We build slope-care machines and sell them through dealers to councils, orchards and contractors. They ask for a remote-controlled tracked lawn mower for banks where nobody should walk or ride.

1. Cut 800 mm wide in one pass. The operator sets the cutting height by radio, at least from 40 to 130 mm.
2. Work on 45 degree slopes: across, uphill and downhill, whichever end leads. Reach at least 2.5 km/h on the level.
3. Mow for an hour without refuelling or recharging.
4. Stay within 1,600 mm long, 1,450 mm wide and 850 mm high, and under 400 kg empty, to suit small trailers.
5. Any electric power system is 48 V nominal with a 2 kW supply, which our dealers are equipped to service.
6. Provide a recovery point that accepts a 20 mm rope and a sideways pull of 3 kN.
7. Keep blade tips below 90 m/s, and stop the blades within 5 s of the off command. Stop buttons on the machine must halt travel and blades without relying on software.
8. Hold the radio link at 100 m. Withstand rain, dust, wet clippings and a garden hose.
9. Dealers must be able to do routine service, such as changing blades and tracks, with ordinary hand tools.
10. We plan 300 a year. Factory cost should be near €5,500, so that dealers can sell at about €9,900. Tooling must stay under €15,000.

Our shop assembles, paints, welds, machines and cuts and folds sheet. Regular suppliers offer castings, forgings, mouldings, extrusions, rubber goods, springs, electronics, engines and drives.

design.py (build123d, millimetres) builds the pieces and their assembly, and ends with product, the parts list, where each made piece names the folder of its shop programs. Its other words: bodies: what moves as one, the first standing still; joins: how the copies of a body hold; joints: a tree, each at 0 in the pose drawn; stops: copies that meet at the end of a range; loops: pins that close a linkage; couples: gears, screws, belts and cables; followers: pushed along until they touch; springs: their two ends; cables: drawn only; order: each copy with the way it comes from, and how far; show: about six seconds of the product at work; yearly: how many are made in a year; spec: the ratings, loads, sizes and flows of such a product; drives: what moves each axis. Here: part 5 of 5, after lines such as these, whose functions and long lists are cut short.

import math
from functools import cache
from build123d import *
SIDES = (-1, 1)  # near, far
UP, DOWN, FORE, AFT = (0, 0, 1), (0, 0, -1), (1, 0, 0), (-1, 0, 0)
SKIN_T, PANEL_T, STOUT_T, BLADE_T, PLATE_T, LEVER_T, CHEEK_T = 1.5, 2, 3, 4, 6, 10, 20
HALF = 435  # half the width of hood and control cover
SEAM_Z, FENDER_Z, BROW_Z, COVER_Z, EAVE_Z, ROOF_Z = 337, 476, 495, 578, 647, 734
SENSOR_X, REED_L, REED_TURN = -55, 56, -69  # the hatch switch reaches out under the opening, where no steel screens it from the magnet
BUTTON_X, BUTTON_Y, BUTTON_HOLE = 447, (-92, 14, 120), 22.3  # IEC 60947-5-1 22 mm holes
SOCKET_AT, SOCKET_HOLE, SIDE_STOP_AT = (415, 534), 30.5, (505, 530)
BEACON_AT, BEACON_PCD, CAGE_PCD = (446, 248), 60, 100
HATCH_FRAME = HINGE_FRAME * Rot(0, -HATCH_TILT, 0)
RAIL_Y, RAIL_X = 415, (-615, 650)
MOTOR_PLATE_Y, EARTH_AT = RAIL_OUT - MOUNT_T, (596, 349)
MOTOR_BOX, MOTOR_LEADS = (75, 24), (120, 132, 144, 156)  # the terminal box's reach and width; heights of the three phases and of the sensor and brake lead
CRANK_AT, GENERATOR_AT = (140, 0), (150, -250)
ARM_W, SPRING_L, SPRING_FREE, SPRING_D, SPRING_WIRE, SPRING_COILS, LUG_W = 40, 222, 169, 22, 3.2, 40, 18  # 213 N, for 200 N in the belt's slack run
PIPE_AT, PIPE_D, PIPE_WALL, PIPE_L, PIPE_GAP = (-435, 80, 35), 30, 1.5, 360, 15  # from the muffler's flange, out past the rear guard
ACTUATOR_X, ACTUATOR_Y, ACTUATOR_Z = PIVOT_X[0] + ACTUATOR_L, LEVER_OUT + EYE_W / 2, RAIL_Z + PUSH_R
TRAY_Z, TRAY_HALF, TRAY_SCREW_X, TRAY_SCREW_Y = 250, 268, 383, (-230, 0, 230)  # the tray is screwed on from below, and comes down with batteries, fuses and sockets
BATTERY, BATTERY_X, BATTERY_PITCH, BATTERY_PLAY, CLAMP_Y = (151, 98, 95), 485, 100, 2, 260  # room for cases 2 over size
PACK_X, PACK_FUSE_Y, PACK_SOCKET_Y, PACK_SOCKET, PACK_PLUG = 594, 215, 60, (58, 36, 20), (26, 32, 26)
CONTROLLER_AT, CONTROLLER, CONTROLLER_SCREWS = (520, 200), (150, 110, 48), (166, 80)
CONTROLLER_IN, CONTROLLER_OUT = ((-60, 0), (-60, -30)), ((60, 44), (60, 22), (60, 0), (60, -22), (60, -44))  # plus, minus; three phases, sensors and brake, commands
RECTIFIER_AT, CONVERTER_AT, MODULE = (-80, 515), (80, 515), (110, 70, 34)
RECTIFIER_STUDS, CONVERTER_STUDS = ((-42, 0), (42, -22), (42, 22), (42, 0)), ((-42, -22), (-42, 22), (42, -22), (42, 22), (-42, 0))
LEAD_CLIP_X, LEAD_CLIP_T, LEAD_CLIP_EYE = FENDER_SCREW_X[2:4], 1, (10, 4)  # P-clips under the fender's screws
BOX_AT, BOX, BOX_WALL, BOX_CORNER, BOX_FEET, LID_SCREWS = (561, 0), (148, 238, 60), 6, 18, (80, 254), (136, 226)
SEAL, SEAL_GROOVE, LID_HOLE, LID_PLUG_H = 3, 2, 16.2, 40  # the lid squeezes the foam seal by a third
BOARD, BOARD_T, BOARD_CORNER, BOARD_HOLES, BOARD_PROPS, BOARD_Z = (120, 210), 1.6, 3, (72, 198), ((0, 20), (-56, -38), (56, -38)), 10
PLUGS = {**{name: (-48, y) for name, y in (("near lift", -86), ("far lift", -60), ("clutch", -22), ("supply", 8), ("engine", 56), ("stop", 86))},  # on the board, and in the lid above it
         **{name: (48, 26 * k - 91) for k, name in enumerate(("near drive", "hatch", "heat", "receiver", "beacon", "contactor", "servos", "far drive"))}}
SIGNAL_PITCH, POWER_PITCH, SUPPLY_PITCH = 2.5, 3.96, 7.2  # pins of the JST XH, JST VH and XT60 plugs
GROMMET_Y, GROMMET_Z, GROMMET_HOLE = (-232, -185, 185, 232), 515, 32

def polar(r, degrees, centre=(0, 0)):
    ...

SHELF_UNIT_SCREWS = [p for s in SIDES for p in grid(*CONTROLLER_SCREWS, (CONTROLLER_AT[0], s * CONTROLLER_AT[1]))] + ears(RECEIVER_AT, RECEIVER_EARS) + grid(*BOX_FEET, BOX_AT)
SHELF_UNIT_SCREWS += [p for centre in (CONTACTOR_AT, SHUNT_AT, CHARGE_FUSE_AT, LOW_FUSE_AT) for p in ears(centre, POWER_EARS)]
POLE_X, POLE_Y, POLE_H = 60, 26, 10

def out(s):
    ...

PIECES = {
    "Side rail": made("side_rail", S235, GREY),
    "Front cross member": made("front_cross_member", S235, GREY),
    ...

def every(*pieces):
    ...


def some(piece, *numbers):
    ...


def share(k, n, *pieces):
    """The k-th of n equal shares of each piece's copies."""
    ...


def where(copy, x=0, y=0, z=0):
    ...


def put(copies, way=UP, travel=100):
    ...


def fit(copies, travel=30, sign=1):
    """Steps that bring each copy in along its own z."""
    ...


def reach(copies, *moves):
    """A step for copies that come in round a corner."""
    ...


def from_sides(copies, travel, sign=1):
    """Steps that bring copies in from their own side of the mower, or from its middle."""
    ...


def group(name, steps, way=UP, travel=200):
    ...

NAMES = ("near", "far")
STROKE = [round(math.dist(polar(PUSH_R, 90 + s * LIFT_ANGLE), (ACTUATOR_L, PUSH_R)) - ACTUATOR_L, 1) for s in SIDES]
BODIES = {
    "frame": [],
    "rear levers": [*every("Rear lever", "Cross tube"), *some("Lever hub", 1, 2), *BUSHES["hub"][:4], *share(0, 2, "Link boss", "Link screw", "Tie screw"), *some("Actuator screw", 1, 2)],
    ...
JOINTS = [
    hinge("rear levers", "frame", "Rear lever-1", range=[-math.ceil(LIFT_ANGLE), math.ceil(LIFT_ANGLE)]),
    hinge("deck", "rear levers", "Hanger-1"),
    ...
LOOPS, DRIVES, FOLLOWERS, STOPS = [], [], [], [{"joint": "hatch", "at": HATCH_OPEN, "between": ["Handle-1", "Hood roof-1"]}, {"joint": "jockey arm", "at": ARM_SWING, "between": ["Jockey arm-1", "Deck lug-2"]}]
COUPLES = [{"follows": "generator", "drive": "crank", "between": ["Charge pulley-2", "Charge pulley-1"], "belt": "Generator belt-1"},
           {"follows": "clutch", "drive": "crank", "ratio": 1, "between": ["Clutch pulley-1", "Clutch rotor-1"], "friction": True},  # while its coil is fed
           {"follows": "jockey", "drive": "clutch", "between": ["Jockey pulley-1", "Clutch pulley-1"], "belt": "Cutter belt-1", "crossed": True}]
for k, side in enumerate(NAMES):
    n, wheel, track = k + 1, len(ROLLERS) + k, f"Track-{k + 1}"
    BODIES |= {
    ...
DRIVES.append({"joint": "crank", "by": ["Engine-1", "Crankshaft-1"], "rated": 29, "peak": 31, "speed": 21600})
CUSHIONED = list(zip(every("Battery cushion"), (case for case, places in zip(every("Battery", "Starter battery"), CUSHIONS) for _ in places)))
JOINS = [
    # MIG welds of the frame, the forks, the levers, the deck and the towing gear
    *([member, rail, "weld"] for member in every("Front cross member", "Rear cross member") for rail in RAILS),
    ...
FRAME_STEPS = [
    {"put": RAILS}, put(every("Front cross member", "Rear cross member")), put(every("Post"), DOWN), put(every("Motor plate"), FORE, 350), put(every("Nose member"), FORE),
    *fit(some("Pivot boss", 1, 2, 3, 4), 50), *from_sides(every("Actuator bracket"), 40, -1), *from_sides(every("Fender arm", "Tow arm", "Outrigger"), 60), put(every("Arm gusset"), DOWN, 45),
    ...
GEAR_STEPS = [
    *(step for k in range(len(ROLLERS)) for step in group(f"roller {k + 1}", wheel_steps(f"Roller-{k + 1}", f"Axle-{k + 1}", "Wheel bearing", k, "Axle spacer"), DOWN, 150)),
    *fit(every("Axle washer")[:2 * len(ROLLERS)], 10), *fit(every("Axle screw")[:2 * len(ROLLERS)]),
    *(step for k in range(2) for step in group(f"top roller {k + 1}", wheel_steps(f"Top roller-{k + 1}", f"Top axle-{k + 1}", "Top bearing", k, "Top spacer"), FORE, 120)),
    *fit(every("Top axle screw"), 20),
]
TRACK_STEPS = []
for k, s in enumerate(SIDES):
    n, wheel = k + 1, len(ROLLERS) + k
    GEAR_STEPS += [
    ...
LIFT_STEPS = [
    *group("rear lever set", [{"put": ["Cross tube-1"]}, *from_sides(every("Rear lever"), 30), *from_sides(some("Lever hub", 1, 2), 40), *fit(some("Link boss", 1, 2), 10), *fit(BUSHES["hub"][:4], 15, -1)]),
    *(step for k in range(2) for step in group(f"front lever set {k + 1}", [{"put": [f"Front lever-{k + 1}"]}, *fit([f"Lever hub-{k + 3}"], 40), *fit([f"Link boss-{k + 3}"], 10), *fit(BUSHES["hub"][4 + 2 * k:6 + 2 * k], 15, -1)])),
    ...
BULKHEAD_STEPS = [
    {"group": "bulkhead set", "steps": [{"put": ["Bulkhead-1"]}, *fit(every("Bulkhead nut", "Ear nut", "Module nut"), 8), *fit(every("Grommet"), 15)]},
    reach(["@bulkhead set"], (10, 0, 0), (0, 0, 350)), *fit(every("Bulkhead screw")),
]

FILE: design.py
ELECTRIC_STEPS = [
    {"group": "shelf set", "steps": [{"put": ["Shelf-1"]}, *fit(every("Shelf nut"), 8)]},
    reach(["@shelf set"], (0, 0, 4), (350, 0, 0)), *fit([*every("Shelf screw"), *some("Nose screw", 3, 4)]),
    *fit(every("Motor controller", "Contactor", "Shunt", "Charge fuse", "Low fuse", "Receiver"), 220), put(every("Control box", "Box seal"), UP, 220), *fit(every("Unit screw")[:len(SHELF_UNIT_SCREWS)], 220),
    *fit(every("Control board"), 220), *fit(every("Board screw"), 220),
    *fit(every("Rectifier", "Converter"), 300), *fit(every("Unit screw")[len(SHELF_UNIT_SCREWS):], 300),
    *group("lid set", [{"put": ["Box lid-1"]}, *fit(every("Lid socket"), 20), *fit(every("Lid nut"), 20)]), *fit(every("Lid screw"), 60),
    *fit(every("Earth screw"), 22), reach(every("Earth nut"), (0, 30, 0), (0, 0, 300)),
    *group("battery pack", [
        {"put": ["Battery tray-1"]}, put(every("Battery nest")), *fit(every("Tray nut", "Pack nut"), 8),
        put(every("Fuse holder", "Starter fuse")), *(put(share(k, 2, "Battery socket", "Battery plug")) for k in range(2)), *fit(every("Pack screw"), 80),
        *(step for case in every("Battery", "Starter battery") for step in group(f"padded {case}", [{"put": [case]}, *fit([pad for pad, its in CUSHIONED if its == case], 10)], UP, 120)),
        put(every("Clamp sleeve"), UP, 120),
        *group("clamp set", [{"put": ["Battery clamp-1"]}, put(every("Battery pad"), DOWN, 20)], UP, 50), *fit(every("Clamp screw"), 120)], DOWN, 220),
    *fit([*every("Tray screw"), *some("Nose screw", 1, 2)]),
]
COVER_STEPS = [
    *(put([sleeve], out(1), 130) for sleeve in every("Crush sleeve")),
    put(["Near fender-1"], out(-1), 250), put(["Far fender-1"], out(1), 250), *fit(every("Lead clip"), 10), *fit(every("Fender screw")), *fit(every("Rear guard")), *fit(every("Guard screw")), put(["Skirt-1"], FORE, 60),
    *group("cover set", [
        {"put": ["Control cover-1"]}, *from_sides(every("Near cover side", "Far cover side"), 30), *fit(every("Cage nut"), 8),
        put(every("Key switch", "Key knob")), *(put(share(k, 2, "Stop switch", "Stop mushroom")) for k in range(2)), put(every("Side stop switch", "Side stop knob"), out(-1)), *fit(every("Charge socket"), 50),
        *fit(every("Switch nut", "Socket nut"), 50), *fit(every("Blanking plug"), 10), put(every("Beacon base", "Beacon lens")), *fit(every("Beacon screw")),
        *group("cage", [{"put": ["Cage ring-1"]}, put(every("Cage rib"), UP, 30), put(every("Cage boss")), put(every("Cage hoop"), UP, 130)], UP, 130), *fit(every("Cage screw"), 12)], UP, 300),
    *fit(every("Cover washer"), 10), *fit(every("Cover screw", "Seam screw", "Ear screw"), 25),
    *group("hood set", [
        {"put": ["Hood roof-1"]}, put(["Near hood side-1"], out(-1)), put(["Far hood side-1"], out(1)), *fit(every("Hood stud"), 20, -1), *fit(every("Foot nut"), 8), *fit(every("Antenna"), 15),
        *fit(every("Hatch switch", "Heat sensor", "Cable clip"), 20), *fit(every("Roof screw"), 15),
        *(put(share(k, 2, "Hinge foot", "Hinge leaf")) for k in range(2)), *fit(every("Foot screw"), 12),
        *group("hatch set", [{"put": ["Hatch-1"]}, *fit(every("Leaf nut"), 8), *fit(every("Handle", "Buffer", "Hatch magnet")), *fit(every("Handle screw", "Buffer screw"))], Plane(HATCH_FRAME).x_dir, 450),
        *fit(every("Leaf screw"), 12)], UP, 300),
    *fit(every("Hood nut"), 20),
    *group("tow frame", [{"put": ["Tow base-1"]}, put(every("Front tow cheek", "Rear tow cheek")), put(every("Tow bar", "Tow bow")), put(every("Keeper post"), FORE, 30)]),
    *fit(every("Tow screw"), 56), *fit(every("Tow nut"), 20), *fit(every("Cheek bolt"), 25), put(every("Tow hook"), out(1), 150), *fit(every("Hook bolt"), 60), *fit(every("Keeper bolt", "Cross bolt"), 180),
    *fit(every("Tow buffer"), 20), *fit(every("Tow buffer screw"), 28),
]

# Supply rails and what hangs on them
#   48 V: four 12 V 12 Ah batteries in series; the 100 A fuse and a keyed plug ride in their tray. The generator (3 x 6 mm2) gives the drives up to 40 A
#         through the rectifier, which reads the shunt in the batteries' minus lead and holds their share to 3.5 A. The socket charges at 3 A behind 5 A.
#         The contactor, bridged by its precharge resistor, feeds both motor controllers (36 A rated, 40 A peak each). All these leads are 10 mm2.
#         Each controller runs one motor through three 10 mm2 phases; a fourth cable reads its Hall sensors and releases its brake.
#   12 V: the converter (20 A) hangs ahead of the contactor and is started by the main switch's second pole, so the 48 V rail revives a flat starter battery.
#         That battery has a 150 A fuse and a keyed plug in the tray; the starter has its own 10 mm2 leads, and the rest lies behind 30 A. The board (20 A fuse)
#         switches both actuators (4 A each), the clutch (4 A), the starter solenoid and the ignition; a 5 A branch feeds the stop circuit, the regulators,
#         the contactor coil (0.5 A) and the beacon (0.4 A).
#   5 V:  behind the main switch, one 1 A regulator for processor, gyro, receiver and heat sensor, and one of 2 A for each servo.
#   Stop: main switch and three stop buttons lie in series. They feed the contactor's coil, the controllers' enable line, the relay coils and a master relay
#         ahead of lift, clutch and starter. Any of them drops the drives, so that the motor brakes close, drops the clutch, so that the blade brake closes,
#         and earths the ignition. The hatch switch lies in the clutch relay's coil. The board reads back the master relay and the contactor's mirror contact.
#   The negatives of all rails are one, and meet the frame at the earth screw, by a 10 mm2 lead that outlasts either battery's fuse.
#   Every stud wears a rubber boot, which is left off

def cable(d, finish, *points):
    """A cable through corners (x, y, z) on the frame or (x, y, z, body), bent to a radius of three diameters or more."""
    spots = [(p[3] if len(p) > 3 else "frame", Vector(*p[:3])) for p in points]
    ways = [(b[1] - a[1]).normalized() for a, b in zip(spots, spots[1:])]
    through = [(*spots[0], ways[0])]
    for (body, corner), a, b in zip(spots[1:], ways, ways[1:]):
        setback = max(3.3 * d * math.tan(math.radians(a.get_angle(b) / 2)), 2)
        through += [(body, corner - a * setback, a), (body, corner + b * setback, b)]
    through.append((*spots[-1], ways[-1]))
    return {"d": d, "finish": finish, "through": [[body, [round(v, 2) for v in p], [round(v, 3) for v in way]] for body, p, way in through]}


def over(a, z):
    return a[0], a[1], z


def arch(a, b, z):
    return a, over(a, z), over(b, z), b


def plug(name, aside=0, z=PANEL_T + LID_PLUG_H):
    """Where a lead leaves its plug on the box's lid, or a core so far aside."""
    return where("Box lid-1", PLUGS[name][0], PLUGS[name][1] + aside, z)


def pigtail(name, d, finish, aside=0):
    """From a socket in the lid down to the board."""
    return cable(d, finish, plug(name, aside, PANEL_T - 14), plug(name, aside, BOARD_Z + BOARD_T - BOX[2]))


def pole(k, s):
    return BATTERY_X + POLE_X, k * BATTERY_PITCH + s * POLE_Y, TRAY_Z + BATTERY[2] + 6


def from_pole(k, s, stud):
    """From a battery's pole over its edge, and down to a stud in the tray."""
    start = Vector(pole(k, s))
    corner = Vector(over(stud, start.Z))
    return tuple(start + (corner - start).normalized() * 6), tuple(corner), stud


def from_pack(k, core, stud, z):
    """From a battery plug across the tray and round the shelf's edge: long enough to let the tray down until the plug shows under the skirt."""
    s, (x, y, top) = SIDES[k], where(f"Battery plug-{k + 1}", 0, 9 * core, PACK_PLUG[2])
    low, high, rise = 335 + 27 * k, 397 + 18 * k + 5 * core, 409 + 9 * core
    return (x, y, top), (x, y, low), (x, s * 282, low), (x, s * 282, high), (540, s * 262, high), (rise, s * 262, high), (rise, s * 262, z), over(stud, z), stud


def gate(k, dy, dz, ahead, behind=322):
    """Straight through a grommet of the bulkhead, from the electrics to the engine bay."""
    return [(x, GROMMET_Y[k] + dy, GROMMET_Z + dz) for x in (ahead, behind)]


def ahead(a, x):
    return x, a[1], a[2]


def from_socket(dx):
    """From a contact of the charging socket, behind the near motor, with a loop that lets the cover lift off."""
    x, z = SOCKET_AT[0] + dx, SOCKET_AT[1]
    return (x, 28 - HALF, z), (x, -394, z), (398 + dx, -372, z), (398 + dx, -255 - dx, 548), (535 + dx, -255 - dx, 540), (535 + dx, -150, 535)


def cover_loop(z):
    """A loop over the far controller that lets the cover lift off."""
    return (545, 130, z), (545, 255, z), (505, 255, z), (505, 150, z)


def deck_loop(x, y, z, below):
    """A loop that hangs behind the bulkhead, from the frame's side to a corner on the deck, and takes up the lift."""
    return (x, y, z), (*below[:2], z, "deck"), (*below, "deck")


def from_plug(name, z, aside=0):
    return plug(name, aside), over(plug(name, aside), z)


PLUS, MINUS, SHEATH = "#c01818 rubber", "black rubber", "#303030 rubber"
FUSE_IN, FUSE_OUT, START_IN, START_OUT, CHARGE_FUSED, CHARGE_RAW, LOW_RAW, LOW_FUSED = (
    where(fuse, s * 18, 0, 36) for fuse in every("Fuse holder", "Starter fuse", "Charge fuse", "Low fuse") for s in SIDES)
PACK_PLUS, PACK_MINUS, START_MINUS, START_PLUS = (where(socket, s * 22, 0, PACK_SOCKET[2] + 8) for socket in every("Battery socket") for s in SIDES)
SHUNT_IN, SHUNT_SENSE, SHUNT_OUT = (where("Shunt-1", x, 0, 28) for x in (-18, 0, 18))
MAIN_IN, MAIN_OUT, MAIN_COIL = (where("Contactor-1", x, y, 70) for x, y in ((0, -14), (0, 14), (20, 0)))
DRIVE_PLUS, DRIVE_MINUS, *DRIVE_MOTOR, DRIVE_SIGNAL = ([where(f"Motor controller-{k + 1}", x, s * y, CONTROLLER[2] + 8) for k, s in enumerate(SIDES)] for x, y in (*CONTROLLER_IN, *CONTROLLER_OUT))
CHARGE_IN, CHARGE_PLUS, CHARGE_MINUS, CHARGE_SENSE = (where("Rectifier-1", *stud, MODULE[2] + 8) for stud in RECTIFIER_STUDS)
HIGH_PLUS, HIGH_MINUS, LOW_PLUS, LOW_MINUS, LOW_ENABLE = (where("Converter-1", *stud, MODULE[2] + 8) for stud in CONVERTER_STUDS)
LEAD_Y, LEAD_Z = RAIL_Y + LEAD_CLIP_EYE[0], FENDER_Z + LEAD_CLIP_EYE[1]
CONTACTS = [[where(copy, s * 5, 0, -40) for s in SIDES] for copy in every("Key switch", "Stop switch", "Side stop switch")]
CLIP = [where("Cable clip-1", x, 10, 7) for x in (-45, 18)]
AERIAL = where("Receiver-1", -12, 0, 24)
CABLES = [
    # In the battery tray
    *(cable(7, PLUS, tuple(Vector(pole(k, 1)) + (0, 6, 0)), tuple(Vector(pole(k + 1, -1)) - (0, 6, 0))) for k in range(-2, 1)),
    cable(7, PLUS, *from_pole(-2, -1, FUSE_IN)),

    cable(7, PLUS, *arch(FUSE_OUT, PACK_PLUS, 312)),
    cable(7, MINUS, *from_pole(1, 1, PACK_MINUS)),
    cable(7, PLUS, *from_pole(2, -1, START_IN)),
    cable(7, PLUS, START_OUT, over(START_OUT, 320), (613, 160, 316), (613, 20, 316), over(START_PLUS, 316), START_PLUS),
    cable(7, MINUS, *from_pole(2, 1, (575, pole(2, 1)[1], 302)), (572, -56, 314), over(START_MINUS, 314), START_MINUS),
    # 48 V
    cable(7, PLUS, *from_pack(0, 1, MAIN_IN, 471)),
    cable(7, MINUS, *from_pack(0, -1, SHUNT_IN, 442)),
    cable(7, MINUS, *arch(SHUNT_OUT, DRIVE_MINUS[0], 457)),
    cable(7, MINUS, DRIVE_MINUS[1], over(DRIVE_MINUS[1], 466), (476, 110, 466), (476, -110, 466), over(DRIVE_MINUS[0], 466), DRIVE_MINUS[0]),
    *(cable(7, PLUS, MAIN_OUT, over(MAIN_OUT, 478), (490, s * 150, 478), over(DRIVE_PLUS[k], 478), DRIVE_PLUS[k]) for k, s in enumerate(SIDES)),
    *(cable(d, SHEATH, studs[k], over(studs[k], end[2]), ahead(end, studs[k][0]), end)
      for k in range(2) for d, studs, z in zip((7, 7, 7, 6), DRIVE_MOTOR, MOTOR_LEADS) for end in [where(f"Motor-{k + 1}", MOTOR_BOX[0], 0, z)]),
    cable(14, SHEATH, CHARGE_IN, ahead(CHARGE_IN, 460), *gate(0, 0, -5, 460, 305), (245, -245, 620), (*GENERATOR_AT, 600, "deck"), (*where("Generator-1", 0, 0, 147), "deck")),
    cable(7, PLUS, CHARGE_PLUS, ahead(CHARGE_PLUS, MAIN_IN[0]), MAIN_IN),
    cable(7, MINUS, CHARGE_MINUS, ahead(CHARGE_MINUS, 480), (485, -130, 530), over(DRIVE_MINUS[0], 490), DRIVE_MINUS[0]),
    cable(4, SHEATH, CHARGE_SENSE, ahead(CHARGE_SENSE, 428), over(SHUNT_SENSE, 488), SHUNT_SENSE),
    cable(3.5, PLUS, *from_socket(5), (470, -95, 500), over(CHARGE_RAW, 450), CHARGE_RAW),
    cable(3.5, PLUS, *arch(CHARGE_FUSED, MAIN_IN, 462)),
    cable(3.5, MINUS, *from_socket(-5), over(DRIVE_MINUS[0], 490), DRIVE_MINUS[0]),
    # 12 V
    cable(4, PLUS, HIGH_PLUS, ahead(HIGH_PLUS, 428), over(MAIN_IN, HIGH_PLUS[2]), MAIN_IN),
    cable(4, MINUS, HIGH_MINUS, ahead(HIGH_MINUS, 426), (430, 95, 500), over(DRIVE_MINUS[1], 490), DRIVE_MINUS[1]),
    cable(4, PLUS, LOW_PLUS, ahead(LOW_PLUS, 470), *from_plug("supply", 496, SUPPLY_PITCH / 2)[::-1]),
    cable(4, MINUS, LOW_MINUS, ahead(LOW_MINUS, 430), (470, 85, 520), *from_plug("supply", 510, -SUPPLY_PITCH / 2)[::-1]),
    cable(4, MINUS, LOW_MINUS, ahead(LOW_MINUS, 428), over(DRIVE_MINUS[1], 510), DRIVE_MINUS[1]),
    cable(4, PLUS, LOW_PLUS, ahead(LOW_PLUS, 440), over(LOW_FUSED, 470), LOW_FUSED),
    cable(7, PLUS, *from_pack(1, 1, LOW_RAW, 467)),
    cable(7, MINUS, *from_pack(1, -1, DRIVE_MINUS[1], 480)),
    cable(7, PLUS, LOW_RAW, over(LOW_RAW, 452), (425, 150, 458), *gate(2, -5, -4, 425, 318), *deck_loop(318, 240, 290, (308, 122, 400)), (*where("Engine-1", 100, 122, 101), "deck")),
    cable(7, MINUS, DRIVE_MINUS[1], over(DRIVE_MINUS[1], 518), *gate(2, 6, 3, 415, 303), *deck_loop(303, 260, 265, (297, 122, 380)), (*where("Engine-1", 100, 122, 81), "deck")),
    cable(7, MINUS, DRIVE_MINUS[0], over(DRIVE_MINUS[0], 460), (510, -262, 450), (570, -305, 430), (EARTH_AT[0], -370, EARTH_AT[1]), (EARTH_AT[0], 12 - MOTOR_PLATE_Y, EARTH_AT[1])),
    *(cable(5, SHEATH, *from_plug(f"{NAMES[k]} lift", 500 + 22 * k), *gate(3 * k, 3, 8, 490), (300, s * LEAD_Y, LEAD_Z), (-60, s * LEAD_Y, LEAD_Z), (-70, s * 412, 590), (-110, s * ACTUATOR_Y, ACTUATOR_Z + 40),
            (*where(f"Actuator-{k + 1}", -32, 0, 40), f"{NAMES[k]} actuator")) for k, s in enumerate(SIDES)),
    cable(5, SHEATH, *from_plug("clutch", 512), (500, -150, 532), (435, -182, 530), *gate(1, 0, -6, 405, 315), (315, -250, 255), (305, -110, 247, "deck"), (*where("Clutch coil-1", *polar(66, -35), -52), "deck")),
    cable(5, SHEATH, *from_plug("engine", 500), *gate(3, -6, -4, 470, 326), *deck_loop(326, 300, 335, (262, 172, 444)), (*where("Carburettor-1", -160, 172, 145), "deck")),
    cable(4, SHEATH, *from_plug("beacon", 496), (560, -60, 505), (535, -40, 530), *cover_loop(530), over(BEACON_AT, 540), where("Beacon base-1", 0, 0, -8)),
    cable(5, SHEATH, *arch(plug("contactor"), MAIN_COIL, 497)),
    # Stop circuit, and the main switch's second pole
    *(cable(2.5, PLUS, *from_plug("stop", z, pin * POWER_PITCH), *cover_loop(z), over(contact, z + 22), contact) for pin, contact, z in ((-1, CONTACTS[0][1], 490), (0, CONTACTS[0][0], 494), (1, CONTACTS[2][1], 498))),
    cable(2.5, PLUS, *arch(CONTACTS[2][0], CONTACTS[1][1], 526)),
    cable(2.5, PLUS, CONTACTS[0][0], over(CONTACTS[0][0], 526), (552, -250, 526), (552, -384, 530), (CONTACTS[3][0][0], -384, SIDE_STOP_AT[1]), CONTACTS[3][0]),
    cable(2.5, PLUS, CONTACTS[3][1], (CONTACTS[3][1][0], -386, SIDE_STOP_AT[1]), (558, -388, 522), (558, BUTTON_Y[1], 518), over(CONTACTS[1][0], 518), CONTACTS[1][0]),
    *(cable(2.5, PLUS, LOW_ENABLE, ahead(LOW_ENABLE, 425), *cover_loop(z), over(contact, 522), contact) for s, z in zip(SIDES, (506, 510)) for contact in [where("Key switch-1", 0, s * 5, -40)]),
    # Signals; a sheathed cable holds all the cores of its plug
    *(cable(5, SHEATH, *arch(plug(f"{NAMES[k]} drive"), DRIVE_SIGNAL[k], 497)) for k in range(2)),
    cable(4, SHEATH, *from_plug("receiver", 503), (560, 28, 510), (480, 35, 505), over(where("Receiver-1", 12, 0, 24), 450), where("Receiver-1", 12, 0, 24)),
    cable(3, SHEATH, AERIAL, over(AERIAL, 432), (385, 100, 460), (385, -250, 460), (385, -250, 508), *gate(0, -7, 7, 385, 345), ahead(where("Antenna-1"), 328), where("Antenna-1", z=-6)),
    cable(4, SHEATH, *from_plug("servos", 503), (560, 110, 515), *gate(3, 6, -4, 485, 312), *deck_loop(312, 285, 350, (250, 180, 451)), (*where("Carburettor-1", -160, 180, 151), "deck")),
    cable(2.5, SHEATH, *from_plug("hatch", 495), (565, -110, 510), *gate(1, -5, 5, 510, 340), (345, -380, 590), CLIP[1], CLIP[0], where("Hatch switch-1", 0, 35, 6), where("Hatch switch-1", 0, 7, 6)),
    cable(2.5, SHEATH, *from_plug("heat", 495), (555, -70, 510), *gate(1, 5, 5, 505, 332), (335, -372, 600), (300, -400, 645), (SENSOR_X, -305, ROOF_Z - 18), (SENSOR_X, -270, ROOF_Z - 6),
          where("Heat sensor-1", 0, 60, 6), where("Heat sensor-1", 0, 7, 6)),
    # Inside the control box
    *(pigtail(name, 5, SHEATH) for name in PLUGS if name not in ("supply", "stop")),
    *(pigtail("supply", 4, finish, s * SUPPLY_PITCH / 2) for s, finish in zip(SIDES, (MINUS, PLUS))),
    *(pigtail("stop", 2.5, PLUS, pin * POWER_PITCH) for pin in (-1, 0, 1)),
    # Fuel hose
    cable(8, "#8a6a20 rubber", *((*spot, "deck") for spot in (where("Fuel tank-1", -118, -20, 18), where("Fuel tank-1", -180, -20, 18), where("Carburettor-1", -210, 230, 75), where("Carburettor-1", -210, 168, 75)))),
]

product = {
    "name": "Remote-controlled tracked mower, 800 mm cut",
    "yearly": 300,
    "pieces": PIECES,
    "bodies": BODIES,
    "joins": JOINS,
    "joints": JOINTS,
    "stops": STOPS,
    "loops": LOOPS,
    "couples": COUPLES,
    "followers": FOLLOWERS,
    "cables": CABLES,
    "drives": DRIVES,
    "springs": [{"copy": "Jockey spring-1", "from": ["jockey arm", where("Jockey spring-1")], "to": ["deck", where("Jockey spring-1", z=SPRING_L)]}],
    "order": [*FRAME_STEPS, *BULKHEAD_STEPS, *GEAR_STEPS, *LIFT_STEPS, *ELECTRIC_STEPS, *COVER_STEPS, *TRACK_STEPS],
    "show": [{"move": {"hatch": 100}, "seconds": 1}, {"move": {"near lift": STROKE[1], "far lift": STROKE[1]}, "seconds": 1}, {"move": {"near lift": -40, "far lift": -40, "hatch": 0}, "seconds": 1.5},
             {"move": {"crank": 1080}, "seconds": 1}, {"move": {"near sprocket": -540, "far sprocket": -540, "crank": 3240}, "seconds": 1.5, "steady": True},
             {"move": {"near sprocket": -180, "far sprocket": -900, "crank": 4320}, "seconds": 1, "steady": True}],
    "spec": {
        "grams": 300000,
        "size": [1410, 1298, 752], "volts": 48, "watts": 2000,
        "loads": [{"on": "Tow hook-1", "newtons": 3000, "way": [0, 1, 0]}],  # the mower's own weight on the recovery hook
        "flows": [{"of": "exhaust gas", "bar": 0.1, "in": where("Pipe gasket-1", z=-10), "out": where("Tail pipe-1", z=PIPE_L - 5), "bore": 25}],
    },
}
